Notes from the visit to the laboratory fitter.

They equip dental laboratories and want a floor-standing five-axis dental milling machine. It cuts crowns, bridges, bars and abutments from discs of zirconia, acrylic, titanium and cobalt-chrome, wet or dry. Each one goes into a different laboratory, next to a chiller and a dust extractor that are already there. They expect to take 40 a year.

**Work**
- Discs are 98.5 mm across with a 10 mm band, up to 2 kg.
- Tilt of at least 25° either way over the whole disc, and a full turn.
- Cutter speed of at least 40,000 rpm, and rapid moves of 12 m/min or more.
- Allow 150 N at the cutter in any direction when roughing metal.
- Finished surfaces within 20 µm.
- At least 16 tools, changed and measured without the operator.

**Site**
- Room for 850 mm width, 1,200 mm depth and 2,200 mm height, everything included. Mass up to 900 kg.
- 230 V single phase, 3.3 kW, on a 20 A circuit. Air at 7 bar, 150 l/min.
- Services connect at the back: a 50 mm extractor hose, and 8 mm tube for air and chiller.
- At least 9 litres of coolant, removed from the front.
- One technician does the servicing, so no cover and no full tank may weigh over 20 kg.
- The working door stays locked until the spindle has stopped, also in a power cut.

**Cost and our shop**
Works cost should stay under €40,000. We are a small machine builder. Forty a year won't pay for dedicated tooling, and we can't finish long guideways flat in house.

---

## What the cutter and the disc ask for

The disc's edge is 49 mm from its centre, so 150 N there gives 150 × 0.049 = 7.4 N m on either rotary axis. For the linear axes I add an acceleration of 5 m/s². The 20 µm is the hardest target: heat, screw errors and gear play all share it.

## Who moves: tool or disc

| Choice | Taken | Rejected, and why |
|---|---|---|
| Linear axes | Gantry moves the tool in X, Y and Z; the disc only tilts and turns | A travelling table would carry magazine, cradle and tilt drive, 672 mm long. With 305 mm of travel it sweeps 977 mm. A base under that whole sweep is 307 mm longer than the 670 mm a gantry needs, and nearly 90 kg heavier, which uses up most of the mass in hand |
| Structure | Granite, sawn and lapped by a stone works | Cast iron needs patterns that 40 a year won't repay. Welded steel needs long guideways finished, which we can't do. Over the 535 mm from Y to X guides, 2 K moves steel about 13 µm and granite about 6 µm |
| Y drive | A screw and a scale on each side | One side screw sits 262 mm off centre: 166 kg × 5 m/s² × 0.262 m = 217 N m of yaw. A central screw at that height would run through the cradle |
| Rotary drives | Servo with 50:1 planetary reducer | Direct-drive motors avoid gear play, but cost more and must hold the cutting torque with current alone |

## Stones and guides

Two walls stand on a 170 mm thick base and carry the Y rails, 525 mm apart. Each 10 mm of base thickness weighs 11 kg, so a thicker base would soon use up the mass in hand. M12 bolts hold walls and pier to the base; dowels in potted bushes keep their position. Bonded inserts carry the threads in the stone.

Size 20 profile rails guide every linear axis. A further block runs on each wall's outer face. Its bracket also carries the Y read head, and 2 mm slots let both be set to rail and scale.

## One screw drive, used four times

All four screws are 16 × 5, coupled directly to 400 W motors. At 3,000 rpm they give 15 m/min. Thrust is 2π × 1.27 N m × 0.9 / 5 mm, about 1,400 N. The same turned housing, bearing pair, cap and coupling serve all four, which saves set-ups and spares. Moving masses are estimates; friction and the inertia of screws and rotors are left out.

| Axis | Needs | Has, rated |
|---|---|---|
| Y | 166 kg × 5 + 150 = 980 N | 2 × 1,400 N |
| X | 62 kg × 5 + 150 = 460 N | 1,400 N |
| Z | 47 kg × (9.8 + 5) + 150 = 850 N | 1,400 N, with brake |
| Tilt | 7.4 + about 6.4 imbalance = 14 N m | 55 N m, with brake |
| Turn | 7.4 N m | 28 N m, with brake |

Optical scales close the position loop, so screw growth is corrected. Round bellows cover the screws. The front Y bellows folds to about 30 mm, and 36 mm remains at the buffer.

## The cradle over the pan

The tilt reducer is bolted to a 30 mm plate on a granite pier. The cradle hangs from it, with the disc's centre 152 mm in front of the plate. This needs no second support in front of the disc, but the reducer's own bearing carries the overhang. A 10 mm pin in a curved slot stops the cradle at about 32°.

The turning axis has its drive in the right arm and a sealed 6000 bearing in the left. Lip seals run on hardened, ground hubs. The disc finds a 3 mm land through a 15° cone. The seat's rim lies 0.2 mm below the band's top, so the clamp ring presses on the disc and not on the holder.

At 30° the drive box comes within about 10 mm of the pan's floor, which sets the pan's depth. A plug closes the extraction port for wet work.

## Pieces and how 40 a year are made

| Pieces | Material | Process and what it asks |
|---|---|---|
| Cabinet frame | S235 tube | Sawn, welded, powder coated; panel holes drilled after welding |
| Rear panels, roof, fascia, lower door | DC01 | Laser-cut, folded where needed, powder coated |
| Side panels | Aluminium 5052 | Laser-cut and folded, 2 mm: 10 kg each, where steel would be 30 kg |
| Bearing housings, nut adaptors | Aluminium 6061 | Turned in two chuckings |
| Arms, plates, brackets, collar | Aluminium 6061 | Mostly milled from plate |
| Hubs | Stainless 420 | Turned, induction hardened and ground under the seal |
| Disc holder, flange | Stainless 304 | Milled; turned |
| Pan, tank, magazine, hood | Stainless 304 | Laser-cut and folded; pan and tank ends welded |
| Rotary drive covers | PA12 | Sintered: bosses and outlets without a mould |
| Tool grips | Acetal | Turned, then slit into eight springy fingers |
| Upper door | Polycarbonate, 6 mm | Routed; oversize holes let it expand |

Bought: stones, guides, screws, motors, reducers, scales, the 50,000 rpm liquid-cooled spindle and the control gear.

## Power, air and leads

The main 24 V loads add up to 48 pump + 30 computer + 15 controller + 15 screen + 9 valves + 8 lamp + 6 door + 4 fan + 22 brakes = 157 W, from a 240 W supply. The control gear sits in a closed box into which a filter fan blows room air. No hose enters it.

Leads and hoses reach the head through a 3D energy chain. The cradle's leads hang in a free loop behind it, so tilting bends the loop and not the clamp.

A spring bolts the door. Its solenoid gets current only through a monitor that senses the spindle's standstill.

## Assembly and service

The granite machine is built and aligned outside the cabinet, then lowered through the open roof onto four damping pads. The X motor goes in afterwards: it reaches 347 mm from the centre, and the top rails leave 346 mm. Control box, cables, panels and doors follow.

Side panels hang on hooks, with two screws each. The tank slides forward 350 mm and lifts over its tray's 20 mm lip. A rear hatch opens onto filter and pump.

## Check against the brief

| Target | Verdict |
|---|---|
| 850 × 1,200 × 2,200 mm | Met without hoses: 760 × 1,090 × 1,963, with handle, hose spigot and screw heads. That leaves 110 mm of depth for hoses; whether the 50 mm one can turn in it, or needs an elbow, has to be worked out |
| 900 kg | Met: about 800 kg |
| Disc size, full turn | Met: the seat fits the band, and the tool reaches the whole disc when level |
| 2 kg disc | Met on drive torque; cradle sag to be worked out from the tilt reducer's bearing, then tested |
| 25° tilt over the whole disc | Missed at the edge. The axis gives 30°, but at 25° the clamp ring stops a 2 mm cutter at 47 − 5 tan 25° − 1 / cos 25°, about 44 mm from the centre in the mid-plane, and sooner at the underside. The opening's radius is 47 mm at the band. It is bevelled by 25°, and so is the holder's opening on the other face: a straight one would stop the cutter at 47 − 9 tan 25° − 1 / cos 25°, about 42 mm. Further out the ring has to lie on the band to hold the disc, and the model has no other way to hold it, so I ask the fitter, before release, whether less tilt will do there |
| 40,000 rpm; 12 m/min | Met: 50,000 rpm; 15 m/min |
| 150 N at the cutter | Met on drive force. The tilt reducer's bearing takes at least 150 × 0.152 = 23 N m from the cutter, besides the cradle's weight: its rating is to be checked, and stiffness to be tested |
| 20 µm | To be tested. One arcminute of reducer play is 14 µm at the disc's edge; the output encoder sees it but can't hold it against a reversing force. Midway between the two axes their play adds up to 14 × √2 = 20 µm, which leaves nothing for heat, so the reducers must have less play or be preloaded |
| Wet or dry | Provided for, with pan, coolant and extraction port; sealing to be tested |
| 16 tools, changed and measured | Met: 20 stations and a length sensor within reach; six tools are fitted at delivery |
| 3.3 kW, 20 A | Not shown: current is estimated at up to 19 A, to be measured, and the power has yet to be summed. If either is over, the drives' limits must come down |
| Air, 150 l/min | Settings total 40 + 70 = 110 l/min; to be tested |
| Rear services | Met: 50 mm spigot, 8 mm unions |
| 9 l coolant, front removal | Met: 11 l |
| 20 kg lifts | Met for the roof, 12 kg, and for the tank, about 17 kg when filled to its 95 mm level. Brim-full it holds 4 l more and misses, at about 21 kg; it needs an overflow, which isn't in the model yet |
| Door locked until standstill | Provided for, also without power; stopping sequence to be tested |
| €40,000 | Not costed; suppliers' prices and shop hours must be added up before release. The common screw drive, geared rotary axes and lack of moulds serve it |

Two more risks stay open. The rails lie bare and rely on double wipers and lubricating units; if dust still wears them, they need covers. The magazine has no cover, so I load the front row first, furthest from the cut, and the spindle blows air over each taper as it takes the tool. Whether that clears wet zirconia dust is to be tested; if not, the magazine must get a lid.

design.py (build123d, millimetres) builds the pieces and their assembly, and ends with product, the parts list, where each made piece names the folder of its shop programs. Part 1 of 7:

FILE: design.py
"""Floor-standing five-axis dental mill: a granite gantry (X, Y, Z) over a tilting and turning disc holder (A, C), in a steel cabinet."""
import functools
import itertools
import math
from collections import namedtuple
from contextlib import contextmanager

from build123d import *


RIGHT, LEFT, REAR, FRONT, UP, DOWN = (1, 0, 0), (-1, 0, 0), (0, 1, 0), (0, -1, 0), (0, 0, 1), (0, 0, -1)
SIDES = (-1, 1)
FINE_PITCH = {10: 1, 12: 1, 14: 1, 19: 1, 20: 1.5, 22: 1}
PITCH = {3: 0.5, 4: 0.7, 5: 0.8, 6: 1, 8: 1.25, 10: 1.5, 12: 1.75, 16: 2}
CLEARANCE = {3: 3.4, 4: 4.5, 5: 5.5, 6: 6.6, 8: 9, 10: 11, 12: 13.5}
COUNTERBORE = {3: 6.5, 4: 8, 5: 10, 6: 11, 8: 15, 10: 18, 12: 20}
FIT = 0.04  # off the diameter of each pilot
LEAD_IN = 0.5


def grid(xs, ys, zs):
    """Every point with one of these x, y and z."""
    return list(itertools.product(*(v if isinstance(v, (list, tuple)) else [v] for v in (xs, ys, zs))))


def both(half, middle=0):
    return (middle - half, middle + half)


def ring(circle, angles, z):
    """Points on a bolt circle."""
    return [(circle / 2 * math.cos(math.radians(a)), circle / 2 * math.sin(math.radians(a)), z) for a in angles]


def frame(origin, z, x=None):
    return Plane(origin, x_dir=x, z_dir=z).location


def moved(at, points):
    return [tuple((at * Pos(p)).position) for p in points]


def turned_to(at, way):
    return tuple(round(v, 6) + 0.0 for v in (at * Pos(way)).position - at.position)


# ---- Cabinet
WIDTH, DEPTH, HEIGHT = 760, 1040, 1960
DOOR, SKIN, ROOF, SIDE_T, SIDE_GAP = 6, 1.5, 2, 2, 2
POST, TUBE_WALL, RAIL_W = 60, 4, 30
DOOR_GAP, DOOR_SEAL_H, DOOR_SEAL_W, WASHER_T = 4, 6, 8, 1
FRAME_X = WIDTH / 2 - SIDE_T - SIDE_GAP
FRAME_FRONT, FRAME_REAR = -DEPTH / 2 + DOOR + DOOR_GAP, DEPTH / 2 - 2
POST_X, POST_IN = FRAME_X - POST / 2, FRAME_X - POST
POST_Y = (FRAME_FRONT + POST / 2, FRAME_REAR - POST / 2)
FRAME_Y, SIDE_SPAN = sum(POST_Y) / 2, POST_Y[1] - POST_Y[0] - POST
FOOT_H, FOOT_PLATE, POST_CAP = 15, 20, 8
POST_Z = (FOOT_H + FOOT_PLATE, HEIGHT - ROOF - POST_CAP)
TOP_RAIL_Z, MID_RAIL_Z, FRONT_RAIL_Z = POST_Z[1] - POST / 2, 1000, 980
BEARER_W, BEARER_H, BEARER_WALL, BEARER_L, BEARER_Z, BEARER_CAP = 120, 80, 5, 1000, 220, 3
BEARER_X = POST_IN - BEARER_W / 2
PAD_X, PAD_Y, PAD_D, PAD_H = 240, (-300, 240), 80, 40
FLOOR_T, FLOOR_RIM, FLOOR_Z = 2, 30, POST_Z[0] + 3
PLINTH_T, PLINTH_Z, PLINTH_TOP, PLINTH_HOLES = 2, (2, FOOT_H - 0.5), 66, grid((-250, 0, 250), FRAME_FRONT + 1, 57)
SIDE_HALF, PANEL_Z = 480, (18, HEIGHT - 4)
SIDE_RETURN, SIDE_FIXINGS, SIDE_SEAL_W, SIDE_SEAL_H = 30, both(280), 10, 3
HOOK_W, HOOK_LIP, HOOK_LEG, HOOK_HOLE_X, HOOK_HOLE_D = 16, 15, 25, -6, 20
HOOK_Z = (BEARER_Z + BEARER_H / 2 + 1, MID_RAIL_Z + POST / 2 + 1)  # over the sill and the middle rail
REAR_HALF, REAR_SPLIT = 370, 1000
REAR_SCREW_Z = ((90, 510, 930), (1070, 1460, 1850))
DOOR_HALF, DOOR_Z, FASCIA_Z, LOWER_DOOR_Z = 335, (992, 1955), (740, 989), (20, 737)
HINGE_X, HINGE_Y = -DOOR_HALF - 3, -DEPTH / 2 - 6
DOOR_HINGE_Z, LOWER_HINGE_Z, HINGE_H = (1090, 1470, 1850), (127, 637), 40
DOOR_SWING, LOWER_SWING = 110, 126
HINGE_POST_HOLES = grid(-19, FRAME_FRONT - HINGE_Y - 3, both(12))
DOOR_RETURN, PIVOT_AT, PIVOT_D = 8, (4 - DOOR_HALF, 4.5 - DEPTH / 2), 5.6  # the lower door's folded rim, and the axis of its concealed hinges
PIVOT_SCREW, PIVOT_WASHER_T = (8, -DEPTH / 2 - PIVOT_AT[1], 0), 1.2
PIVOT_POST_HOLES = grid(2 - POST_IN - PIVOT_AT[0], 33, both(12))
BAR_W, BAR_T, BAR_X, BAR_Z = 20, 15, 302, (1015, 1865)  # the bars that stiffen the door
BAR_SCREWS, LOCK_BAR_SCREW_Z = (-250, 0, 250), (1050, 1650, 1830)
HINGE_DOOR_HOLES = grid(-BAR_X - HINGE_X, 3, both(12))
FASCIA_T, FASCIA_SCREW_X, FASCIA_SCREW_Z = 2, 328, (770, 900)
DRIP_FALL, DRIP_REACH = 10, (50, 70)  # the fascia's drip lip: its slope in degrees, and its reach beside the pan and over it
SCREEN_W, SCREEN_H, SCREEN_T, SCREEN_BOSS, SCREEN_BEZEL, SCREEN_AT = 270, 190, 14, 6, 18, (-180, 1570)
VESA = grid(both(37.5), both(37.5), 0)  # VESA 75
HANDLE_AT, HANDLE_SPAN = (BAR_X, 1300), 120
LOCK_AT, LOCK_D, LOCK_FLATS, LOCK_PLAY, KEEPER_Y = (275, 390), 19, 16, 0.2, FRAME_FRONT + 15
KEEPER_HOLES = grid(POST_IN - 2, KEEPER_Y + 22, both(20, LOCK_AT[1]))
STOP_AT, START_AT, BUTTON_D = (270, 860), (200, 860), 22
INTERLOCK_Z, INTERLOCK_W, STRIKER_T = 1450, 30, 8
GUARD_BOLT, GUARD_BOLT_Z, GUARD_BOLT_LIFT, GUARD_TONGUE = 6, (-6, 22), 10, (3, 14, 24)  # the tongue's thickness, width and length
LAMP_X, UNDER_RAIL_Y = -70, FRAME_FRONT + RAIL_W / 2
INTERLOCK_HOLES, LAMP_HOLES = grid(both(40), 0, 0), grid(both(190), 0, 0)
PORT_AT, PORT_D, PORT_HOLES = (150, 490), 50, ring(76, (0, 120, 240), 0)
INLET_AT, INLET_D, SIGNAL_GLANDS = (-250, 330), 20, [(-40, 330), (80, 330)]  # mains, network, extractor's contact
HATCH_AT, HATCH_W, HATCH_H, HATCH_LAP = (-65, 710), 250, 340, 20
HATCH_HOLES = grid(both(HATCH_W / 2 - HATCH_LAP / 2), both(HATCH_H / 2 - HATCH_LAP / 2), 0)
PANEL_EARTHS, FRAME_EARTH_Z = [(-295, 1065), (-295, 900)], 900
BULKHEADS, BULKHEAD_D = [(x, 330) for x in (-150, -100, 20)], 14  # chiller out, chiller in, air
AIR_UNIT_AT, AIR_UNIT_HOLES = (130, 700), grid(both(55), 60, 0)
MAIN_SWITCH_AT, FAN_AT, FAN_HOLES = (-250, 1150), (150, 1130), grid(both(52.5), both(52.5), 0)

# ---- Granite
BASE_HALF, BASE_Y, BASE_Z = 275, (-350, 320), (BEARER_Z + BEARER_H / 2 + PAD_H, 470)
BASE_MID = sum(BASE_Y) / 2
WALL_X, WALL_TOP = (215, 300), 700
WALL_BOLTS = grid(245, (-250, -15, 170), BASE_Z[1])
PIER_Y, PIER_TOP = (22, 122), 760
PIER_BOLTS = grid(both(120), sum(PIER_Y) / 2, BASE_Z[1])
SUCTION_AT = (-40, 618)
STONE_DOWEL, STONE_DOWEL_L = 10, 40  # in bushes that are potted once the stones stand square
WALL_DOWELS, PIER_DOWELS = grid(WALL_BOLTS[0][0], (-200, 220), BASE_Z[1]), grid(both(170), sum(PIER_Y) / 2, BASE_Z[1])
HOIST_X, HOIST_Z = 180, 400  # inserts for four hoist rings in the base's ends
LEDGE_W, LEDGE_Y, LEDGE_Z, LEDGE_T = 90, (-65, 115), (400, 440), 3
LEDGE_HOLES, LEDGE_GLAND_AT = grid(BASE_HALF, both(60, sum(LEDGE_Y) / 2), 415), (330, -45)
GRANITE_EDGE, GRANITE_DENSITY = 2, 3.05e-3

# ---- Guides: size 20 profile rails with flange blocks
RAIL_H, RAIL_B, RAIL_PITCH, RAIL_SEAT, LONG_RAIL, SHORT_RAIL = 17.5, 20, 60, 9, 660, 440
BLOCK_H, BLOCK_W, BLOCK_L, BLOCK_FLANGE = 30, 63, 77, 10
BLOCK_HOLES = grid(both(20), both(26.5), BLOCK_H)
RAIL_CAP_T, NIPPLE_D, NIPPLE_L, NIPPLE_Z, OILER_L = 3, 6, 9, 24, 12
OILER_HOLES, OILER_SINK = grid(BLOCK_L / 2 + OILER_L, both(16), 20), 3.5
SCALE_L, SCALE_W, SCALE_T, SCALE_GAP = {"Scale": 400, "Sealed scale": 380}, 32, 8, 1  # Y; X and Z
SCALE_HOLES = {name: grid(both(length / 2 - 10), 0, 0) for name, length in SCALE_L.items()}
SEALED_W, SEALED_H, SEALED_SLOT, READER_L, SIDE_READER_L = 24, 18, 8, 40, 64  # all four scales are enclosed
READER_HOLES = [(-8, 7, BLOCK_H), (8, -7, BLOCK_H)]
SWITCH_SIDE, SWITCH_H, SWITCH_HOLES = SCALE_W / 2 + 7, 18, grid(both(9), 0, 0)  # each senses its read head's flank, 1 away, and not the scale, 5 away
SWITCH_TRIP = 2  # a limit switch opens so far before its buffer
SHIM_T = 1  # peeled to set a read head's gap, or to fill the play of pan and magazine

SADDLE_X = 70
X_HALF = 105
OVERTRAVEL = 5  # from the outermost tool stations to the buffers
X_RANGE, Y_RANGE, Z_RANGE, A_RANGE = (-X_HALF - SADDLE_X, X_HALF - SADDLE_X), (-200 - OVERTRAVEL, 100), (-175, 0), (-30, 30)
SCREW_D, SCREW_LEAD = 16, 5

# ---- Gantry
LEG_X, LEG_Y, LEG_Z = (225, 300), (-80, 185), (WALL_TOP + BLOCK_H, 1315)
LEG_MID_X, LEG_MID_Y = sum(LEG_X) / 2, sum(LEG_Y) / 2
Y_BLOCK_Y = (LEG_Y[0] + 45, LEG_Y[1] - 45)
Y_SCREW_Z, SIDE_RAIL_Z, Y_SCALE_Z = 780, 598, 664
SIDE_BRACKET_Y = LEG_Y[0] + 85
SIDE_RAIL_Y = SIDE_BRACKET_Y + sum(Y_RANGE) / 2
LEG_INSERT_Z = (1117, 1268)
BEAM_Y, BEAM_Z = (60, LEG_Y[1]), (1155, LEG_Z[1])
X_SCREW_Y, X_SCREW_Z, X_RAIL_GAP, X_SCALE_Y = 65, sum(BEAM_Z) / 2, 120, 125
BEAM_GROOVE_W, BEAM_GROOVE_D = 60, 36
BEAM_BOLTS = grid(0, (125, 165), both(55, X_SCREW_Z))
BEAM_DOWELS = grid(0, 145, both(20, X_SCREW_Z))
X_DRIVE_SINK = 50
END_PLATE_T, END_PLATE_Y, REAR_PLATE_W = 40, (-155, 52), 100  # heights from the Y screw
END_BLOCK_W, END_BLOCK_Y, END_BLOCK_L, BLOCK_LID, BLOCK_LID_T = 76, (-38, 58), 85, 72, 3
BLOCK_LID_HOLES = grid(both(28), both(28), 0)
END_PLATE_BOLTS = grid(both(18), (-138, -100), 0)
Y_BUFFER_AT, X_BUFFER_AT, Z_BUFFER_AT = (LEG_MID_X + 25, Y_SCREW_Z + 36), (-15, 1120), (-60, 10)
BRACKET_W, BRACKET_T, BRACKET_Y, SPACER_H = 70, 12, (-38, 217), 52
UPPER_BOLTS, LOWER_BOLTS, SIDE_READER_HOLES = grid(both(24), 206, 0), grid(both(24), 176, 0), grid(both(26), -22, BLOCK_H)
BRACKET_SLOTS, BRACKET_SLOT = {6: BLOCK_HOLES, 5: [(x, y + Y_SCALE_Z - SIDE_RAIL_Z, z) for x, y, z in SIDE_READER_HOLES]}, 2  # block and read head are set to their rail and scale
BRACKET_NOTCH, BRACKET_NOTCH_R, READER_PLUG_D, READER_PLUG_L = 10, 4, 10, 20
GROOVE_W, GROOVE_D, CHANNEL_W, CHANNEL_D = 6, 6, 28, 1.5
GROOVE_R, GROOVE_LEVEL, CHANNEL_FOOT, CLIP_HOLES = 30, 64, 95, grid(both(8), 0, 0)
GROOVE_CENTRE = (-GROOVE_R, GROOVE_LEVEL + GROOVE_R)
CLIPS = [Pos(0, y, BRACKET_T - CHANNEL_D) for y in (110, 190)]
SHIELD_T, SHIELD_L, SHIELD_Z, SHIELD_HOLES = 2, 190, (912, 1018), grid(-250, LEG_Y[0], (930, 995))
DRIP_LIP, DRIP_Z = 20, (887, 882.5)  # reaches over the pan's rim, under the nose plate
BELLOWS_BORE, BELLOWS_CLOTH, BELLOWS_ROOM, CUFF_T, CUFF_D, LEG_RECESS = 21, 0.8, 54, 2, 36, 35  # round bellows on the screws
LONG_PLEATS, Z_PLEATS = (16, 14), (11, 7)  # number and depth: each folds to 1.6

# ---- Screw drive, the same on all four screws
HOUSING_D, HOUSING_L, HOUSING_FLANGE_D, HOUSING_FLANGE_T, COUPLING_ROOM = 56, 66, 96, 12, 36
HOUSING_BOLTS = ring(84, range(0, 360, 90), 0)
BEARING_D, BEARING_BORE, BEARING_W = 28, 12, 16  # two 7001
BEARING_Z = HOUSING_L - BEARING_W - 1
CAP_T, CAP_GAP, CAP_BOLTS = 6, 0.2, ring(43, range(45, 360, 90), 0)
COUPLING_D, COUPLING_Z, SCREW_END_D, SCREW_START, WINDOW_Z = 30, (3, 38), 10, 24, 31
WINDOW_D, CLAMP_SCREW_OFF = 25, 10  # the coupling's clamp screws lie tangentially
TAIL_D, TAIL_L, TAIL_FLANGE_D, TAIL_FLANGE_T, TAIL_BOLTS = 36, 13, 74, 8, ring(64, range(45, 360, 90), 0)
SMALL_BEARING_D, SMALL_BEARING_BORE, SMALL_BEARING_W = 26, 10, 8  # 6000
SMALL_BEARING_SEAT = SMALL_BEARING_D - 0.01  # M7
NUT_D, NUT_L, NUT_FLANGE_D, NUT_FLATS, NUT_FLANGE_T = 28, 42, 48, 40, 10  # DIN 69051
NUT_BOLTS = ring(38, (0, 45, 135, 180, 225, 315), 0)
ADAPTOR_D, ADAPTOR_T, ADAPTOR_PILOT, ADAPTOR_BOLTS = 65, 14, 24, ring(52, (22, 158, 202, 338), 0)
MOTOR, MOTOR_PILOT, MOTOR_SHAFT, MOTOR_SHAFT_L, MOTOR_FLANGE_T = 60, 50, 14, 30, 7
MOTOR_BOLTS = ring(70, range(45, 360, 90), 0)
MOTOR_L = {"Servo": 85, "Brake servo": 120, "Small servo": 97}
MOTOR_PLUGS = [(-14, MOTOR / 2 + 7, -34), (14, MOTOR / 2 + 7, -34)]  # power, encoder

# ---- Saddle, ram and head
SADDLE_HALF, SADDLE_Y, SADDLE_Z = 85, (BEAM_Y[0] - BLOCK_H - 60, BEAM_Y[0] - BLOCK_H), (1095, 1375)
X_BLOCK_X, Z_RAIL_X, Z_BLOCK_Z, Z_SCREW_Y = 50, 48, (1160, 1320), -5
CHEEK_L, CHEEK_Y, CHEEK_T, CHEEK_HOLES = 110, (-22, 42), 15, grid(both(35), -5, 0)  # its y runs to the front
CHEEK_LIP_Y, CHEEK_LIP = 0.5 - SADDLE_Y[0], SADDLE_HALF - Z_RAIL_X - BLOCK_W / 2
NUT_BRACKET_HALF, NUT_BRACKET_H, NUT_BRACKET_L = 28, 54, 60
NUT_BRACKET_BOLTS = grid(both(20), SADDLE_Y[1], both(20, X_SCREW_Z))
BRACKET_SHEET, X_READER_HOLES = 3, grid(both(12), SADDLE_Y[1], 1363)
Z_READER_Z = sum(Z_BLOCK_Z) / 2
Z_READER_HOLES = grid(-SADDLE_HALF, (-4, 15), Z_READER_Z)
READER_ARM_T, X_READER_W, X_READER_H, X_READER_FOOT, Z_READER_W, Z_READER_SEAT = 9, 44, 27, 35, 40, 10  # solid brackets hold the read heads against the drag of the scales' lips
READER_ARM_Z = (BLOCK_H + SHIM_T, BLOCK_H + SHIM_T + READER_ARM_T)
X_READER_Y = (SADDLE_Y[1] - X_SCALE_Y, SADDLE_Y[1] - X_SCALE_Y + X_READER_FOOT, SCALE_W / 2)  # from the scale's middle: seat, step, tip
RAM_HALF, RAM_Y, RAM_Z = 75, (SADDLE_Y[0] - BLOCK_H - 85, SADDLE_Y[0] - BLOCK_H), (1090, 1690)
RAM_MID, Z_RAIL_Z, Z_SCALE_Z = sum(RAM_Y) / 2, 1325, 1330
Z_READER_Y, Z_READER_H = (-SCALE_W / 2, SCALE_W / 2 + 2.5, SADDLE_Y[1] - 5 - RAM_MID), READER_ARM_Z[1] - SADDLE_HALF + RAM_HALF  # from the scale's middle: tip, step, heel
RAM_TOP_BOLTS, RAM_FOOT_BOLTS = grid(both(50), both(22, RAM_MID), 0), grid(both(24), both(22, RAM_MID), 0)
HEAD_HALF, HEAD_Y, HEAD_PLATE_T, COVER_H, NOSE_PLATE_T = 115, (-270, 50), 20, 160, 20
COVER_SCREW_Y = (-220, 0)
HEAD_PORT_AT, HEAD_PORT_D, COVER_PORT = (0, -205), 56, (-74, 1775)
ENTRY_W, ENTRY_T, ENTRY_Y, ENTRY_HOLES = 72, 3, (26, 46), grid(both(24, COVER_PORT[0]), 32, 0)
VALVES_AT, VALVE_HOLES = (80, -195), grid(0, both(50), 0)
VALVE_Y, VALVE_PORT_X, VALVE_PORT_Z, VALVE_INLET_Y, COIL_X, COIL_Z = {"blast valve": -28, "release valve": 0, "seal valve": 28}, -12, 38, 14, 10, 52
AIR_TRIMS, TRIM_HOLES, TRIM_PORTS = {"Seal regulator": (-62, -215), "Blast throttle": (-92, -215)}, grid(0, both(25), 0), grid(0, both(13), 34)
LEAD_PORT, LEAD_PORT_D = (-RAM_HALF - 20, RAM_MID), 14
SPINDLE_Y, SPINDLE_D, SPINDLE_Z, NOSE_D, GAUGE_Z = -205, 80, (1050, 1290), 50, 1002
MOUNT_T, MOUNT_Z = 12, (1092, 1186)
MOUNT_BOLTS = grid(both(58), RAM_Y[0], (1106, 1174))
COLLAR_D, COLLAR_Z, COLLAR_BACK, COLLAR_LUG, COLLAR_LUG_W, COLLAR_SLIT = 116, (1112, 1157), 96, 76, 36, 3
COLLAR_BOLTS = grid(both(36), RAM_Y[0] - MOUNT_T, both(12, sum(COLLAR_Z) / 2))
COLLAR_SCREWS = grid(-66, -COLLAR_LUG_W / 2, both(11, (COLLAR_Z[1] - COLLAR_Z[0]) / 2))
DUCT_X, NOZZLE_Y, FEED_Y, NOZZLE_D, NOZZLE_BEND, NOZZLE_R = 52, -225, -248, 6, 23, 18
NOZZLE_SEAT, NOZZLE_RUNS, NOZZLE_WALL = 6, (18, 12), 1.5
TAPER_D, TAPER_L, TAPER = 22.225, 33, 7 / 24  # ISO 20
HOLDER_FLANGE_Z, COLLET_NUT_D, SHANK_D, CUTTER_Z = -11, 28, 6, (-82, -22)  # ER20 mini nut

# ---- Rotary axes
DISC_Y, DISC_Z, DISC_D, DISC_STEP_D, DISC_BAND, DISC_H = -160, 820, 98.5, 94, 10, 18  # 98.5 stepped blank
RATIO = 50
BEARER_PLATE_T, SEAL_D, SEAL_W, HUB_D, HUB_Z, HUB_PILOT = 30, 58, 7, 45, (-20, 4), 20
ENCODER_Z, REDUCER_FACE, REDUCER_PILOT, REDUCER_FLANGE_D, REDUCER_FLANGE_T, OUTPUT_D = (-18, -9), -22, 64, 86, 5, 40
EIGHTHS = [22.5 + 45 * k for k in range(8)]
REDUCER_BOLTS = ring(79, EIGHTHS, -BEARER_PLATE_T)
OUTPUT_PIN, *OUTPUT_BOLTS = ring(31.5, EIGHTHS, 0)  # ISO 9409-1, 31.5
HOLDER_BOLTS = [b for b in OUTPUT_BOLTS if abs(b[1]) > 10]
HUB_PIN, HUB_PIN_HOLE, HUB_PIN_Z, PRESS_REAM = 5, 4.99, (-25, 11), 0.03
A_MOTOR_Z, C_MOTOR_X, C_MOTOR_Z, NOTCH_R = -100, 48, -75, 52
HUB_COLLAR_D, HUB_JOURNAL, HUB_RELIEF = 49, HUB_D - FIT / 2, (HUB_D - 0.6, 2)
A_FACE_Y, C_FACE_X, RUNNING_GAP = PIER_Y[0] - BEARER_PLATE_T, 90, 2
A_PLATE_HALF, A_PLATE_Y, A_PLATE_BOLTS = 70, (-145, 60), grid(both(45), (-125, -85), 0)
A_PLATE_R, A_PLATE_DOWELS, A_DOWEL_SEAT = 12, grid(both(20), -105, -BEARER_PLATE_T), 14
A_COVER, C_COVER_L, COVER_WALL = ((-60, 60), (-52, 52), 220), 93, 3
A_COVER_BOLTS = grid(both(51), both(43), 0)
GASKET_T, GASKET_SQUEEZED, COVER_BOSS_D, COVER_BOSS_L, COVER_COLLAR_D = 3, 2.4, 14, 11, 9
A_STOP_R, A_STOP_ANGLE, STOP_PIN, STOP_PIN_L, STOP_PIN_SEAT, DOWEL = 40, 31, 10, 26, 18, 6
BACK_T, CRADLE_H, LEFT_ARM_X, LEFT_ARM_H, LEFT_ARM_NOSE, RIGHT_ARM_NOSE = 25, 100, (-108, -85), 106, 75, 75
BACK_FRONT = A_FACE_Y - RUNNING_GAP - BACK_T
ARM_REACH = BACK_FRONT - DISC_Y
ARM_BOLT_Z, ARM_DOWEL_Z, ARM_DOWEL_SEAT, DIAMOND_LAND = both(28), both(11), 12, 1.8
ARM_X = (sum(LEFT_ARM_X) / 2, C_FACE_X + BEARER_PLATE_T / 2)
C_COVER_BOLTS = grid((9 - RIGHT_ARM_NOSE, ARM_REACH - 9), both(41), 0)
FLANGE_D, FLANGE_T, TONGUE_W, TONGUE_SINK, TONGUE_BOLTS = 54, 14, 44, 3, both(8.5)
CENTRE_PIN, CENTRE_PIN_L = 4, 16
SEAT_LAND, SEAT_CONE = 3, 15  # the blank is centred on a short land, under a cone of so many degrees
SEAT_D, SEAT_RIM = DISC_D + 0.1, DISC_BAND / 2 - 0.2
SEAT_MOUTH = SEAT_D + 2 * (SEAT_RIM + DISC_BAND / 2 - SEAT_LAND) * math.tan(math.radians(SEAT_CONE))
TONGUE_X = (LEFT_ARM_X[1] + RUNNING_GAP, C_FACE_X - RUNNING_GAP - FLANGE_T + TONGUE_SINK)
HOLDER_D, HOLDER_T, CLAMP_D, CLAMP_T, CLAMP_CIRCLE, CLAMP_ANGLES, KEYHOLE_TURN = 130, 17, 126, 4, 111, range(45, 360, 90), 10
OPENING_D, OPENING_BEVEL = DISC_STEP_D + 0.5, 25  # the openings on both faces of the disc widen outward by so many degrees, for the tilted cutter
TRUNNION_L, TRUNNION_SEAT, GLUED_SEAT = 24, 14, SMALL_BEARING_D + 0.03

# ---- Magazine and wet circuit
POCKET_PITCH, MAGAZINE_TOP, MAGAZINE_Y, MAGAZINE_T = 40, 820, (-430, -256), 5
MAGAZINE_X, MAGAZINE_ARM_Y, MAGAZINE_TABS = (-125, 82), (-335, MAGAZINE_Y[1]), ((-378, -338), (-272, MAGAZINE_Y[1]))
POCKETS = grid([-100 + POCKET_PITCH * k for k in range(5)], [-285 - POCKET_PITCH * k for k in range(4)], MAGAZINE_TOP)
GRIP_D, GRIP_COLLAR_D, GRIP_COLLAR_H, GRIP_L = 33, 38, 4, 18
FINGERS, FINGER_T, FINGER_SLIT, FINGER_ROOT, FINGER_CATCH = 8, 1, 3, -1, 0.3  # together they hold a tool with about 12 N
HOLDER_GROOVE_Z = (-28, -26)
SETTER_AT, SETTER_Z, SETTER_HOLES = (X_HALF - OVERTRAVEL, -305), MAGAZINE_TOP - MAGAZINE_T, grid(0, both(24), 0)
TAB_HOLES = grid(104, [sum(tab) / 2 for tab in MAGAZINE_TABS], MAGAZINE_TOP)
PAN_Y, PAN_TOP, PAN_KNEE, PAN_FLOOR, PAN_FLAT, OUTLET_Y = (-450, 19), 750, 666, 640, 55, -180
PAN_REAR_TOP, PAN_GUSSET = 880, 24
PAN_FRONT_TOP = 720  # under the fascia's drip lip
PAN_HALF = WALL_X[0] - SHIM_T
MAGAZINE_HALF = PAN_HALF - SKIN - SHIM_T
PAN_SCREW_Z, PAN_SCREW_Y, MAGAZINE_SCREW_Y = 686, (-150, -30), (-320, -275)
RACK_BLOCK_X, RACK_BLOCK_Y, RACK_BLOCK_Z, RACK_BLOCK_R = (MAGAZINE_X[1], MAGAZINE_HALF), (-410, -255), (PAN_TOP + 2, 830), (30, 75)  # radii of its front corners
RACK_STEP, RACK_STEP_Z, RACK_SEAT_X, RACK_BOLT_SINK = (2, 18), 785, 122, 25
RACK_FOOT_T, RACK_FOOT_SINK = 25, 18
RACK_BOLTS = grid(MAGAZINE_HALF - RACK_FOOT_T / 2, both(18, sum(MAGAZINE_SCREW_Y) / 2), RACK_BLOCK_Z[0])
HOOD_Y, HOOD_TOP, HOOD_HOLE, HOOD_PITCH, HOOD_HOLES = (60, 315), 885, 14, 28, (14, 8)
HOOD_SCREW_Y = (225, 285)
NOTCH_GAP, EXTRACT_AT, PAN_CLAMP_AT, PAN_GLAND_AT, PAN_GLAND_D, PAN_EARTH_AT = 2, (-140, 820), (106, 862), (-196, 850), 10, (-195, 775)  # in the pan's rear wall
ELBOW_R, ELBOW_DROP, LOOP_FOOT, LOOP_WAIST, LOOP_BULGE = 21, 27, 710, 760, 22  # the angled clamp of the cradle's leads, and their hanging loop
RUNNER_L, RUNNER_H, RUNNER_T, RUNNER_AT = 350, 53, 19, (-175, 502)
RUNNER_HOLES, TRAY_HOLES = grid((-140, 0, 140), 0, 0), grid(both(110), 0, RUNNER_T)
TRAY_T, TRAY_H, TRAY_LIP, TRAY_Z = 2, 55, 20, BASE_Z[1] + 3
TANK_HALF, TANK_Y, TANK_Z, TANK_H, BASKET_D = 191, (-345, -25), TRAY_Z + TRAY_T, 130, 100  # 11 l, filled to 95
TANK_HANDLE_Z, LID_LIP = 106, 14
LEVEL_AT, DIP_AT, STRAINER_H = (130, -80), (SUCTION_AT[0], -70), 30
PUMP_AT, PUMP_HOLES = (-90, 250), grid(both(40), both(38), 0)
FILTER_AT, FILTER_HOLES = (-140, 700), grid(both(22), 32, 0)

# ---- Control plate: x and z of each unit on its back
PARTITION_Y, PARTITION_T, PARTITION_Z, PARTITION_SCREW_Y = 330, 4, (975, 1950), 355
BAY_GAP, BAY_T, BAY_SEAL_SQUEEZE = 3, 2, 1  # the box stands so far off the welded frame, on shims and a seal
PARTITION_HALF, PARTITION_REAR = FRAME_X - RAIL_W - BAY_GAP, FRAME_REAR - POST - BAY_GAP
BAY_Z = (PARTITION_Z[0] + 5, PARTITION_Z[1] - 5 - BAY_T)  # undersides of its floor and lid
HEAD_GROMMET, GANTRY_GROMMET, GROMMET_D = (-280, 1775), (-280, 1460), 56
LANES = [(0, 0), *((x, z) for x, z, _ in ring(22, range(0, 360, 60), 0) + ring(40, range(30, 360, 60), 0) + ring(46, range(0, 360, 60), 0))]  # places in a cable entry
HEAD_LEADS, GANTRY_LEADS = (9, 3, 6, 7, 5, 4, 4, 8, 8, 8, 6, 4, 3, 3), (7, 6, 3)  # diameter in each place
UPPER_LEADS = (*HEAD_LEADS[:7], 6, 4, 5, 0, *HEAD_LEADS[11:])  # interlock, lamp and screen take the places of the hoses, which stay outside the bay
FLOOR_GROMMETS = {-1: (-190, 440), 1: (250, 440)}
FLOOR_LEADS = {-1: {"mains": 10, "frame earth": 4, "panel earth": 4, "pan earth": 4, "stop": 4, "start": 4, "Y left scale": 3, "Y left motor": 7, "Y left feedback": 6, "pump": 5, "Y left switches": 3},
               1: {"Y right motor": 7, "Y right scale": 3, "Y right switches": 3, "A ring": 3, "C ring": 3, "level": 3, "setter": 3, "A motor": 7, "A feedback": 6, "C motor": 7, "C feedback": 6,
                   "Y right feedback": 6, "network": 6, "extractor": 6, "air": 3}}
HOSE_X, HOSE_PITCH, HOSE_OFF, HOSE_CLAMP_Z, HOSE_CLAMP_HOLES = -147, 12, 7, (1030, 1430, 1670), grid(both(31), 0, 0)  # on the plate's front
CHAIN_D, CHAIN_AT, CHAIN_REACH, CHAIN_END_L, CHAIN_SHELF_Z = 50, (-226, 1875), 44, 28, 26  # the head's shelf stands so high over the ram
CHAIN_BRACKET_W, CHAIN_BRACKET_HOLES, CHAIN_END_HOLES = 62, grid(both(20), 0, -18), grid(both(24), both(24, CHAIN_REACH), 0)
CONDUIT_D, CONDUIT_AT, LEG_CONDUIT_AT, CONDUIT_HOLES = 21, (-305, 1320), (5, 1130), grid(both(21), 0, 0)
DRIVE_AT, DRIVE = [(-180 + 60 * k, 1780) for k in range(6)], (45, 160, 125)
INVERTER_AT, INVERTER = (230, 1780), (90, 160, 130)
DIN_AT, DIN_L, DIN_HOLES = (40, 1530), 480, grid((-230, -20, 230), 0, 0)  # 35 mm top-hat rail, EN 60715
SWITCHGEAR = {"Breaker": (-160, 72, 85, 70), "Contactor": (-95, 45, 80, 85), "Safety relay": (-42, 45, 100, 110), "Standstill monitor": (12, 45, 100, 110),
              "Power supply": (90, 60, 125, 115), "Terminal strip": (200, 100, 55, 45)}  # x, width, height, depth
CONTROLLER_AT, CONTROLLER, CONTROLLER_PITCH = (-60, 1290), (190, 24, 105), 24
PC_AT, PC = (220, 1320), (170, 120, 55)
MAINS_FILTER_AT, MAINS_FILTER = (-150, 1120), (55, 100, 45)
BOARD_AT, BOARD_W, BOARD_H, BOARD_T, BOARD_CORNER, BOARD_STAND = (-10, 1120), 100, 70, 1.6, 2, 10
BOARD_HOLES = grid((-45, 0, 45), both(30), 0)
OUTPUTS = {"pump": -35, "blast valve": -23, "release valve": -11, "door release": 11, "seal valve": 23, "lamp": 35}  # x of each socket; the left three are fed through the safety relay
OUTPUT_Y, SAFE_Y, INPUT_X, INPUT_Y = 24, 12, 23, -21
LUG_T, LUG_H = 3, 14


# ---- Features
Bore = namedtuple("Bore", "kind d depth at out through")
BORES, _open = {}, []


def piece(make):
    """Builds a piece once, and keeps its list of drilled, reamed and tapped holes in BORES."""

    @functools.cache
    @functools.wraps(make)
    def build(*sizes):
        _open.append([])
        part = make(*sizes)
        BORES[id(part)] = _open.pop()
        return part

    return build


def block(xs, ys, zs, mode=Mode.ADD):
    with Locations((sum(xs) / 2, sum(ys) / 2, sum(zs) / 2)):
        Box(*(abs(b - a) for a, b in (xs, ys, zs)), mode=mode)


def boss(d, length, points, way, mode=Mode.ADD):
    """Cylinders that start at the points and run along way."""
    with Locations(*(frame(p, way) for p in points)):
        Cylinder(d / 2, length, align=(Align.CENTER, Align.CENTER, Align.MIN), mode=mode)


def recess(d, depth, points, out):
    """Round pockets in the face that looks toward out."""
    boss(d, depth, points, -Vector(out), Mode.SUBTRACT)


def drill(d, depth, points, out, through=True, kind="drill"):
    recess(d, depth, points, out)
    _open[-1] += [Bore(kind, d, depth, p, out, through) for p in points]


def ream(d, depth, points, out, through=False):
    drill(d, depth, points, out, through, "ream")


def tap(m, depth, points, out, through=False):
    drill(m, depth, points, out, through, "tap")
    if not through:
        recess(m - PITCH[m], depth + 2 * PITCH[m], points, out)


def clear(m, depth, points, out, sink=0):
    """Clearance holes for screws, with a counterbore if sink is given."""
    drill(CLEARANCE[m], depth, points, out)
    if sink:
        drill(COUNTERBORE[m], sink, points, out, False, "counterbore")


def at_z(points, z):
    return [(x, y, z) for x, y, _ in points]


def outline(points, plane=Plane.XY, r=0):
    with BuildSketch() as sketch:
        Polygon(*points, align=None)
        if r:
            fillet(sketch.vertices(), r)
    return plane * sketch.sketch


def rounded(xs, ys, r, plane=Plane.XY):
    with BuildSketch() as sketch:
        with Locations((sum(xs) / 2, sum(ys) / 2)):
            RectangleRounded(xs[1] - xs[0], ys[1] - ys[0], r)
    return plane * sketch.sketch


def plate(xs, ys, zs, r, mode=Mode.ADD):
    extrude(rounded(xs, ys, r, Plane.XY.offset(zs[0])), zs[1] - zs[0], dir=UP, mode=mode)


def lathe(profile, mode=Mode.ADD):
    """Revolves a closed list of (diameter, z) about Z."""
    revolve(outline([(d / 2, z) for d, z in profile], Plane.XZ), Axis.Z, mode=mode)


def sleeve(outer, inner, z0, z1):
    return [(inner, z0), (outer, z0), (outer, z1), (inner, z1)]


def folded(points, t, plane):
    """The section of a sheet bent at an inside radius of one thickness; the points are one face, and the metal lies on their left."""
    path = [Vector(*p) for p in points]
    runs = [(b - a).normalized() for a, b in zip(path, path[1:])]
    lefts = [Vector(-v.Y, v.X) for v in runs]
    mitres = [lefts[0], *((a + b) / (1 + a.dot(b)) for a, b in zip(lefts, lefts[1:])), lefts[-1]]
    other = [p + m * t for p, m in zip(path, mitres)]
    with BuildSketch() as sketch:
        Polygon(*[(p.X, p.Y) for p in path + other[::-1]], align=None)
        for k, (a, b) in enumerate(zip(runs, runs[1:]), 1):
            inner, outer = (other[k], path[k]) if a.cross(b).Z > 0 else (path[k], other[k])
            fillet(sketch.vertices().sort_by_distance(outer)[0], 2 * t)
            fillet(sketch.vertices().sort_by_distance(inner)[0], t)
    return plane * sketch.sketch


def flange(start, end, out, rise, height, t):
    """Folds a flange up from the edge start-end of a sheet's outer face; it stands 2 t beyond that edge."""
    plane = Plane(start, x_dir=out, z_dir=Vector(out).cross(Vector(rise)))
    edge = Vector(end) - Vector(start)
    extrude(folded([(-t, 0), (2 * t, 0), (2 * t, height)], t, plane), edge.length, dir=edge)


def tube(w, h, wall, length, plane):
    """A hollow section, centred on the plane."""
    extrude(rounded(both(w / 2), both(h / 2), 2 * wall, plane), length / 2, both=True)
    extrude(rounded(both(w / 2 - wall), both(h / 2 - wall), wall, plane), length / 2, both=True, mode=Mode.SUBTRACT)


def hexagon(flats, z0, z1, mode=Mode.ADD):
    extrude(outline([p[:2] for p in ring(flats / math.cos(math.pi / 6), range(0, 360, 60), 0)], Plane.XY.offset(z0)), z1 - z0, dir=UP, mode=mode)


def rail_holes(length):
    count = int((length - 20) // RAIL_PITCH) + 1
    return [((k - (count - 1) / 2) * RAIL_PITCH, 0, 0) for k in range(count)]


def lug_holes(size):
    """Where a flat-backed unit of this width, height and depth is screwed to the control plate."""
    return grid(both(size[0] / 2 - 12) if size[0] > 80 else 0, both(size[1] / 2 + LUG_H / 2), 0)


# ---- Where the units stand
def y_rail_at(side, y=BASE_MID):
    return frame((side * LEG_MID_X, y, WALL_TOP), UP, REAR)


def on_wall(side, z, y=SIDE_RAIL_Y):
    return frame((side * WALL_X[1], y, z), (side, 0, 0), (0, side, 0))


def x_rail_at(side, x=0):
    return frame((x, BEAM_Y[0], X_SCREW_Z + side * X_RAIL_GAP / 2), FRONT, RIGHT)


def z_rail_at(side, z=Z_RAIL_Z):
    return frame((side * Z_RAIL_X, RAM_Y[1], z), REAR, UP)


def y_drive_at(side):
    return frame((side * LEG_MID_X, BASE_Y[1] + END_PLATE_T, Y_SCREW_Z), FRONT, RIGHT)


def y_tail_at(side):
    return frame((side * LEG_MID_X, BASE_Y[0] - END_PLATE_T, Y_SCREW_Z), REAR, LEFT)


def on_leg_end(side, end):
    return frame((side * LEG_MID_X, LEG_Y[end], Y_SCREW_Z), REAR if end else FRONT, LEFT if end else RIGHT)


def y_bracket_at(side):
    return on_wall(side, SIDE_RAIL_Z, SIDE_BRACKET_Y) * Pos(0, 0, BLOCK_H)


def y_switches(side):
    reach = SIDE_READER_L / 2 - SWITCH_TRIP
    return [on_wall(side, Y_SCALE_Z + SWITCH_SIDE, SIDE_BRACKET_Y + y) for y in (Y_RANGE[1] + reach, Y_RANGE[0] - reach)]


def runner_at(side):
    return frame((side * WALL_X[0], *RUNNER_AT), (-side, 0, 0), FRONT)


def y_buffer_at(side, end):
    return frame((side * Y_BUFFER_AT[0], LEG_Y[end], Y_BUFFER_AT[1]), REAR if end else FRONT)


def block_lid_at(side):
    """On a flank of the end block, in the block's own coordinates."""
    return frame((side * END_BLOCK_W / 2, sum(END_BLOCK_Y) / 2, END_BLOCK_L / 2), (side, 0, 0), REAR)


def cheek_at(side, z):
    return frame((side * SADDLE_HALF, 0, z), (side, 0, 0), (0, 0, side))


def on_side(side):
    return frame((side * FRAME_X, FRAME_Y, 0), (side, 0, 0), (0, side, 0))


def on_partition(place):
    return frame((place[0], PARTITION_Y + PARTITION_T, place[1]), REAR, LEFT)


def before_partition(place):
    return frame((place[0], PARTITION_Y, place[1]), FRONT, RIGHT)


def behind_pan(place):
    return frame((place[0], PAN_Y[1] + SKIN, place[1]), REAR, LEFT)


def on_rear_wall(place):
    """The inside of the rear panels."""
    return frame((place[0], FRAME_REAR, place[1]), FRONT, RIGHT)


def outside_rear_wall(place):
    return frame((place[0], FRAME_REAR + SKIN, place[1]), REAR, LEFT)


def on_door(place):
    return frame((place[0], -DEPTH / 2, place[1]), FRONT, RIGHT)


def on_pier(place):
    return frame((place[0], PIER_Y[1], place[1]), REAR, LEFT)


SLIDE = Pos(SADDLE_X, 0, 0)  # saddle and ram are drawn about x = 0
LAMP_AT = frame((LAMP_X, UNDER_RAIL_Y, TOP_RAIL_Z - POST / 2), DOWN, RIGHT)
STRIKER_AT = frame((BAR_X, DOOR + BAR_T - DEPTH / 2, INTERLOCK_Z), REAR, UP)
INTERLOCK_AT = frame((POST_IN, STRIKER_AT.position.Y + STRIKER_T + INTERLOCK_W / 2, INTERLOCK_Z), LEFT, UP)
X_DRIVE_AT = frame((X_DRIVE_SINK - LEG_X[1], X_SCREW_Y, X_SCREW_Z), RIGHT, REAR)
X_TAIL_AT = frame((LEG_X[1], X_SCREW_Y, X_SCREW_Z), LEFT, REAR)
X_SCALE_AT = Pos(0, X_SCALE_Y, BEAM_Z[1])
SWITCH_REACH = READER_L / 2 - SWITCH_TRIP
X_SWITCHES = [X_SCALE_AT * Pos(x, SWITCH_SIDE) for x in both(X_HALF + SWITCH_REACH)]
Z_DRIVE_AT = frame((0, Z_SCREW_Y, RAM_Z[1] + HEAD_PLATE_T), DOWN, RIGHT)
Z_NUT_AT = Pos(0, Z_SCREW_Y, SADDLE_Z[1])
Z_SCALE_AT = frame((-RAM_HALF, RAM_MID, Z_SCALE_Z), LEFT, UP)
Z_HEAD_AT = Z_SCALE_AT * Pos(Z_READER_Z - Z_SCALE_Z, 0)
Z_SWITCHES = [Z_HEAD_AT * Pos(z, -SWITCH_SIDE) for z in (SWITCH_REACH - Z_RANGE[0], -SWITCH_REACH)]
HEAD_PLATE_Y = (HEAD_Y[0] + SKIN + 0.5, HEAD_Y[1] - SKIN - 0.5)
FIXED_SHELF_AT, HEAD_SHELF_AT = frame((CHAIN_AT[0], PARTITION_Y, CHAIN_AT[1]), UP, LEFT), Pos(COVER_PORT[0], HEAD_PLATE_Y[1], CHAIN_SHELF_Z)
LEG_CLAMP_AT = frame((-LEG_X[1], *LEG_CONDUIT_AT), LEFT, FRONT)
PAN_CLAMP_PLACE = frame((PAN_CLAMP_AT[0], PAN_Y[1] + SKIN, PAN_CLAMP_AT[1]), FRONT, RIGHT)
A_AT = frame((0, A_FACE_Y, DISC_Z), FRONT, RIGHT)
C_AT = frame((C_FACE_X, DISC_Y, DISC_Z), LEFT, REAR)
DISC_AT = Pos(0, DISC_Y, DISC_Z)
PUMP_PLACE = Pos(*PUMP_AT, BASE_Z[1])
Y_SCREW_L = BASE_Y[1] - BASE_Y[0] + 2 * END_PLATE_T - TAIL_L - 1
X_SCREW_L = 2 * LEG_X[1] - X_DRIVE_SINK - TAIL_L - 1
Z_SCREW_L = RAM_Z[1] + HEAD_PLATE_T - SADDLE_Z[1] + 3
STUB_BUFFER, FLAT_BUFFER = LEG_X[0] - SADDLE_HALF - CHEEK_T - X_HALF, SADDLE_Z[0] - RAM_Z[0]
STOP_POST_D, STOP_POST_L = 20, RAM_Z[1] - SADDLE_Z[1] + Z_RANGE[0] - STUB_BUFFER
SHORT_BUFFER = BASE_Y[1] - LEG_Y[1] - Y_RANGE[1]
NUT_END, CAP_END = ADAPTOR_T + NUT_L, HOUSING_L + CAP_GAP + CAP_T
Z_BELLOWS_Z = (SADDLE_Z[1] + NUT_END, RAM_Z[1] + HEAD_PLATE_T - CAP_END)
FRONT_BELLOWS_L = LEG_Y[0] - NUT_END - (BASE_Y[0] - END_PLATE_T + TAIL_L)
REAR_BELLOWS_L = BASE_Y[1] + END_PLATE_T - CAP_END - (LEG_Y[1] - LEG_RECESS)
LEFT_BELLOWS_X, RIGHT_BELLOWS_X = (SADDLE_X - NUT_BRACKET_HALF, X_DRIVE_SINK - LEG_X[1] + CAP_END), (SADDLE_X + NUT_BRACKET_HALF + NUT_FLANGE_T, LEG_X[0])
PIVOTS = [Pos(*PIVOT_AT, z) for z in LOWER_HINGE_Z]


# ---- Frame: the holes for panels, hinges and the control box are drilled and tapped after welding
def post_tube():
    tube(POST, POST, TUBE_WALL, POST_Z[1] - POST_Z[0], Plane.XY.offset(sum(POST_Z) / 2))


@piece
def make_left_post():
    with BuildPart() as p:
        post_tube()
        hinges = [(HINGE_X + x + POST_X, -POST / 2, z + dz) for z in DOOR_HINGE_Z for x, _, dz in HINGE_POST_HOLES]
        tap(4, TUBE_WALL, hinges + grid(POST_X - FASCIA_SCREW_X, -POST / 2, FASCIA_SCREW_Z), FRONT, True)
        tap(4, TUBE_WALL, [(POST / 2, y - POST_Y[0], z) for at in PIVOTS for _, y, z in moved(at, PIVOT_POST_HOLES)], RIGHT, True)
    return p.part


@piece
def make_right_post():
    with BuildPart() as p:
        post_tube()
        tap(4, TUBE_WALL, grid(FASCIA_SCREW_X - POST_X, -POST / 2, FASCIA_SCREW_Z), FRONT, True)
        tap(4, TUBE_WALL, [(-POST / 2, y - POST_Y[0], z) for _, y, z in KEEPER_HOLES + moved(INTERLOCK_AT, INTERLOCK_HOLES)], LEFT, True)
    return p.part


@piece
def make_rear_post():
    with BuildPart() as p:
        post_tube()
        tap(4, TUBE_WALL, grid(0, POST / 2, sum(REAR_SCREW_Z, ())), REAR, True)
        tap(4, TUBE_WALL, [(0, -POST / 2, FRAME_EARTH_Z)], FRONT, True)
    return p.part


@piece
def make_side_rail():
    with BuildPart() as p:
        tube(RAIL_W, POST, TUBE_WALL, SIDE_SPAN, Plane.XZ)
        tap(4, TUBE_WALL, grid(0, SIDE_FIXINGS, POST / 2), UP, True)
        tap(4, TUBE_WALL, grid(-RAIL_W / 2, both(PARTITION_SCREW_Y - FRAME_Y), 0), LEFT, True)
    return p.part


@piece
def make_cross_rail():
    with BuildPart() as p:
        tube(RAIL_W, POST, TUBE_WALL, 2 * POST_IN, Plane.YZ)
        drill(5, TUBE_WALL, [(0, 0, -POST / 2)], DOWN)  # vent for welding
    return p.part


@piece
def make_door_rail():
    with BuildPart() as p:
        tube(RAIL_W, POST, TUBE_WALL, 2 * POST_IN, Plane.YZ)
        tap(4, TUBE_WALL, around((LAMP_X, 0), at_z(LAMP_HOLES, -POST / 2)), DOWN, True)
    return p.part

@piece
def make_sill():
    with BuildPart() as p:
        tube(POST, BEARER_H, TUBE_WALL, SIDE_SPAN, Plane.XZ)
        drill(HOOK_HOLE_D, TUBE_WALL, grid(HOOK_HOLE_X, SIDE_FIXINGS, BEARER_H / 2), UP)  # for the side panel's hooks
        drill(5, TUBE_WALL, [(0, 0, -BEARER_H / 2)], DOWN)  # drain
    return p.part


@piece
def make_bearer():
    with BuildPart() as p:
        tube(BEARER_W, BEARER_H, BEARER_WALL, BEARER_L, Plane.XZ)
        drill(13, BEARER_WALL, grid(both(BEARER_X - PAD_X), PAD_Y, BEARER_H / 2), UP)  # for the pads' spigots
    return p.part


@piece
def make_cross_bearer():
    with BuildPart() as p:
        tube(POST, BEARER_H, TUBE_WALL, 2 * BEARER_X - BEARER_W, Plane.YZ)
        drill(5, TUBE_WALL, [(0, 0, -BEARER_H / 2)], DOWN)  # vent for welding
    return p.part


@piece
def make_bearer_cap():
    with BuildPart() as p:
        plate(both(BEARER_W / 2 - 2), both(BEARER_H / 2 - 2), (0, BEARER_CAP), 2 * BEARER_WALL - 2)
    return p.part


@piece
def make_foot_plate():
    with BuildPart() as p:
        plate(both(POST / 2), both(POST / 2), (0, FOOT_PLATE), 2 * TUBE_WALL)
        tap(16, FOOT_PLATE, [(0, 0, FOOT_PLATE)], UP, True)
    return p.part


@piece
def make_post_cap():
    with BuildPart() as p:
        plate(both(POST / 2), both(POST / 2), (0, POST_CAP), 2 * TUBE_WALL)
        tap(6, POST_CAP, [(0, 0, POST_CAP)], UP, True)
    return p.part


@piece
def make_floor():
    x, y = FRAME_X - 1 - 2 * FLOOR_T, SIDE_SPAN / 2 + POST - 1 - 2 * FLOOR_T
    with BuildPart() as p:
        block(both(x), both(SIDE_SPAN / 2), (0, FLOOR_T))
        block(both(POST_IN), both(y), (0, FLOOR_T))
        for s in SIDES:
            flange((s * x, -SIDE_SPAN / 2, 0), (s * x, SIDE_SPAN / 2, 0), (s, 0, 0), UP, FLOOR_RIM, FLOOR_T)
            flange((-POST_IN, s * y, 0), (POST_IN, s * y, 0), (0, s, 0), UP, FLOOR_RIM, FLOOR_T)
        clear(4, FLOOR_T, [(u, v - FRAME_Y, w - FLOOR_Z) for u, v, w in PLINTH_HOLES], FRONT)
    return p.part


@piece
def make_plinth():
    """Runs across the front and round both feet; its middle rises behind the door to the floor's rim."""
    face = PLINTH_HOLES[0][1] - PLINTH_T
    with BuildPart() as p:
        path = [(-FRAME_X, FRAME_FRONT + POST), (-FRAME_X, face), (FRAME_X, face), (FRAME_X, FRAME_FRONT + POST)]
        extrude(folded(path, PLINTH_T, Plane.XY.offset(PLINTH_Z[0])), PLINTH_Z[1] - PLINTH_Z[0], dir=UP)
        extrude(rounded(both(POST_IN - 2), (PLINTH_Z[0], PLINTH_TOP), 4, Plane.XZ.offset(-face)), PLINTH_T, dir=REAR)
        clear(4, PLINTH_T, PLINTH_HOLES, REAR)
    return p.part


# ---- Panels and doors
@piece
def make_roof():
    with BuildPart() as p:
        plate(both(WIDTH / 2), both(DEPTH / 2), (0, ROOF), 10)
        clear(6, ROOF, grid(both(POST_X), POST_Y, ROOF), UP)
    return p.part


@piece
def make_side_panel():
    """Its upper return is screwed to the top rail under the roof, where the extractor's air comes in; the frame's face is z = 0."""
    face, half = SIDE_GAP + SIDE_T, SIDE_SPAN / 2 - 4
    low, high = PANEL_Z[0] + 2 * SIDE_T, POST_Z[1] - SIDE_T
    with BuildPart() as p:
        plate(both(SIDE_HALF), (low, high), (SIDE_GAP, face), 4)
        for y, out in ((low, FRONT), (high, REAR)):
            flange((-half, y, face), (half, y, face), out, DOWN, SIDE_RETURN, SIDE_T)
        clear(4, SIDE_T, grid(SIDE_FIXINGS, POST_Z[1] + SIDE_T, -RAIL_W / 2), REAR)
    return p.part


@piece
def make_panel_hook():
    """Drops behind the middle rail, or into the sill, and holds the side panel on its seal."""
    lip = -RAIL_W - 0.2
    with BuildPart() as p:
        extrude(folded([(lip, -HOOK_LIP), (lip, 0), (SIDE_GAP, 0), (SIDE_GAP, HOOK_LEG)], SIDE_T, Plane.ZY), HOOK_W / 2, both=True)
    return p.part


def hinge_holes(heights):
    return [(HINGE_X + x, z + dz, 0) for z in heights for x, _, dz in HINGE_DOOR_HOLES]


def around(place, points):
    return [(place[0] + x, place[1] + y, z) for x, y, z in points]


STRIKER_HOLES, HANDLE_HOLES = grid(both(20), 0, 0), grid(0, both(HANDLE_SPAN / 2), 0)
CROSS_BAR_Z = (BAR_Z[0] + BAR_W / 2, BAR_Z[1] - BAR_W / 2)
LOCK_BAR_HOLES = grid(BAR_X, LOCK_BAR_SCREW_Z, 0)
BAR_HOLES = grid(BAR_SCREWS, CROSS_BAR_Z, 0) + LOCK_BAR_HOLES


@piece
def make_door():
    with BuildPart() as p:
        plate(both(DOOR_HALF), DOOR_Z, (-DOOR, 0), 4)
        clear(4, DOOR, around(SCREEN_AT, VESA), UP)
        drill(5.5, DOOR, hinge_holes(DOOR_HINGE_Z) + BAR_HOLES + around(HANDLE_AT, HANDLE_HOLES), UP)  # room for the plastic to grow
        drill(12, DOOR, [(*SCREEN_AT, 0)], UP)  # the screen's lead
    return p.part


def upright_bar():
    """Its front lies on the door at z = 0."""
    block(both(BAR_W / 2), BAR_Z, (-BAR_T, 0))


@piece
def make_hinge_bar():
    with BuildPart() as p:
        upright_bar()
        tap(4, BAR_T, around((BAR_X, 0), hinge_holes(DOOR_HINGE_Z)), UP, True)
    return p.part


@piece
def make_lock_bar():
    with BuildPart() as p:
        upright_bar()
        tap(4, BAR_T, grid(0, [*LOCK_BAR_SCREW_Z, *(INTERLOCK_Z + h[0] for h in STRIKER_HOLES)], 0), UP, True)
        clear(5, BAR_T, around((0, HANDLE_AT[1]), HANDLE_HOLES), UP)
    return p.part


@piece
def make_cross_bar():
    with BuildPart() as p:
        block(both(BAR_X - BAR_W / 2 - 0.5), both(BAR_W / 2), (-BAR_T, 0))
        tap(4, BAR_T, grid(BAR_SCREWS, 0, 0), UP, True)
    return p.part


def double_d(play):
    """The section of the lock's barrel."""
    with BuildSketch(mode=Mode.PRIVATE) as s:
        Circle(LOCK_D / 2 + play)
        Rectangle(LOCK_FLATS + 2 * play, 2 * LOCK_D, mode=Mode.INTERSECT)
        if play:
            fillet(s.vertices(), 3.2)
    return s.sketch


@piece
def make_lower_door():
    """A folded tray; on the hinge side its rim stops short of the hinges."""
    x, (low, high) = DOOR_HALF - 2 * SKIN, (LOWER_DOOR_Z[0] + 2 * SKIN, LOWER_DOOR_Z[1] - 2 * SKIN)
    between = LOWER_HINGE_Z[0] + HINGE_H / 2 + 5, LOWER_HINGE_Z[1] - HINGE_H / 2 - 5
    with BuildPart() as p:
        block(both(x), (low, high), (-SKIN, 0))
        for s, (start, end) in zip(SIDES, (between, (low, high))):
            flange((s * x, start, 0), (s * x, end, 0), (s, 0, 0), DOWN, DOOR_RETURN, SKIN)
        for y, out in ((low, FRONT), (high, REAR)):
            flange((-x, y, 0), (x, y, 0), out, DOWN, DOOR_RETURN, SKIN)
        clear(5, SKIN, grid(PIVOT_AT[0] + PIVOT_SCREW[0], LOWER_HINGE_Z, 0), UP)
        extrude(Pos(*LOCK_AT) * double_d(LOCK_PLAY), SKIN, dir=DOWN, mode=Mode.SUBTRACT)
    return p.part


@piece
def make_fascia():
    """Between the posts its foot is folded inward, and leads the coolant that runs down it back into the pan."""
    foot, halves = FASCIA_Z[0], (POST_IN - 4, PAN_HALF - 9)
    with BuildPart() as p:
        plate(both(DOOR_HALF), FASCIA_Z, (0, FASCIA_T), 4)
        plate(both(halves[0] + FASCIA_T), both(5, foot), (0, FASCIA_T), 1, Mode.SUBTRACT)  # leaves a relief at each end of the bend
        for half, reach in zip(halves, DRIP_REACH):
            fall = (reach + FASCIA_T) * math.tan(math.radians(DRIP_FALL))
            extrude(folded([(foot + 10, FASCIA_T), (foot, FASCIA_T), (foot - fall, -reach)], FASCIA_T, Plane.YZ), half, both=True)
        clear(4, FASCIA_T, grid(both(FASCIA_SCREW_X), FASCIA_SCREW_Z, FASCIA_T), UP)
        recess(BUTTON_D + 0.3, FASCIA_T, [(*STOP_AT, FASCIA_T), (*START_AT, FASCIA_T)], UP)
    return p.part


@piece
def make_keeper():
    with BuildPart() as p:
        section = folded([(-22, 0), (0, 0), (0, 32)], 2, Plane.XY)
        extrude(section, 30, both=True)
        with BuildSketch(Plane.YZ):  # the slots set how far the cam draws the door onto its seals
            with Locations([(y - KEEPER_Y, z - LOCK_AT[1]) for _, y, z in KEEPER_HOLES]):
                SlotOverall(9, CLEARANCE[4])
        extrude(amount=-2, mode=Mode.SUBTRACT)
    return p.part


@piece
def make_upper_rear_panel():
    with BuildPart() as p:
        plate(both(REAR_HALF), (REAR_SPLIT + 1, PANEL_Z[1]), (-SKIN, 0), 4)
        clear(4, SKIN, grid(both(POST_X), REAR_SCREW_Z[1], 0), UP)
        clear(5, SKIN, [(*PANEL_EARTHS[0], 0)], UP)
        clear(4, SKIN, around(FAN_AT, FAN_HOLES), UP)
        recess(BUTTON_D + 0.3, SKIN, [(*MAIN_SWITCH_AT, 0)], UP)
        with BuildSketch():
            with Locations(FAN_AT):
                with GridLocations(48, 10, 2, 9):
                    SlotOverall(43, 5)
            with Locations((0, 1800)):
                with GridLocations(100, 14, 5, 6):
                    SlotOverall(85, 5)
        extrude(amount=-SKIN, mode=Mode.SUBTRACT)
    return p.part


@piece
def make_lower_rear_panel():
    with BuildPart() as p:
        plate(both(REAR_HALF), (PANEL_Z[0], REAR_SPLIT - 1), (-SKIN, 0), 4)
        clear(4, SKIN, grid(both(POST_X), REAR_SCREW_Z[0], 0), UP)
        clear(5, SKIN, [(*PANEL_EARTHS[1], 0)], UP)
        plate(both(HATCH_W / 2 - HATCH_LAP, HATCH_AT[0]), both(HATCH_H / 2 - HATCH_LAP, HATCH_AT[1]), (-SKIN, 0), 15, Mode.SUBTRACT)
        drill(5.4, SKIN, around(HATCH_AT, HATCH_HOLES), UP)  # for self-clinching nuts
        clear(4, SKIN, around(PORT_AT, PORT_HOLES) + around(AIR_UNIT_AT, AIR_UNIT_HOLES), UP)
        recess(PORT_D, SKIN, [(*PORT_AT, 0)], UP)
        recess(INLET_D + 0.3, SKIN, [(*g, 0) for g in (INLET_AT, *SIGNAL_GLANDS)], UP)
        recess(BULKHEAD_D + 0.3, SKIN, [(*b, 0) for b in BULKHEADS], UP)
    return p.part
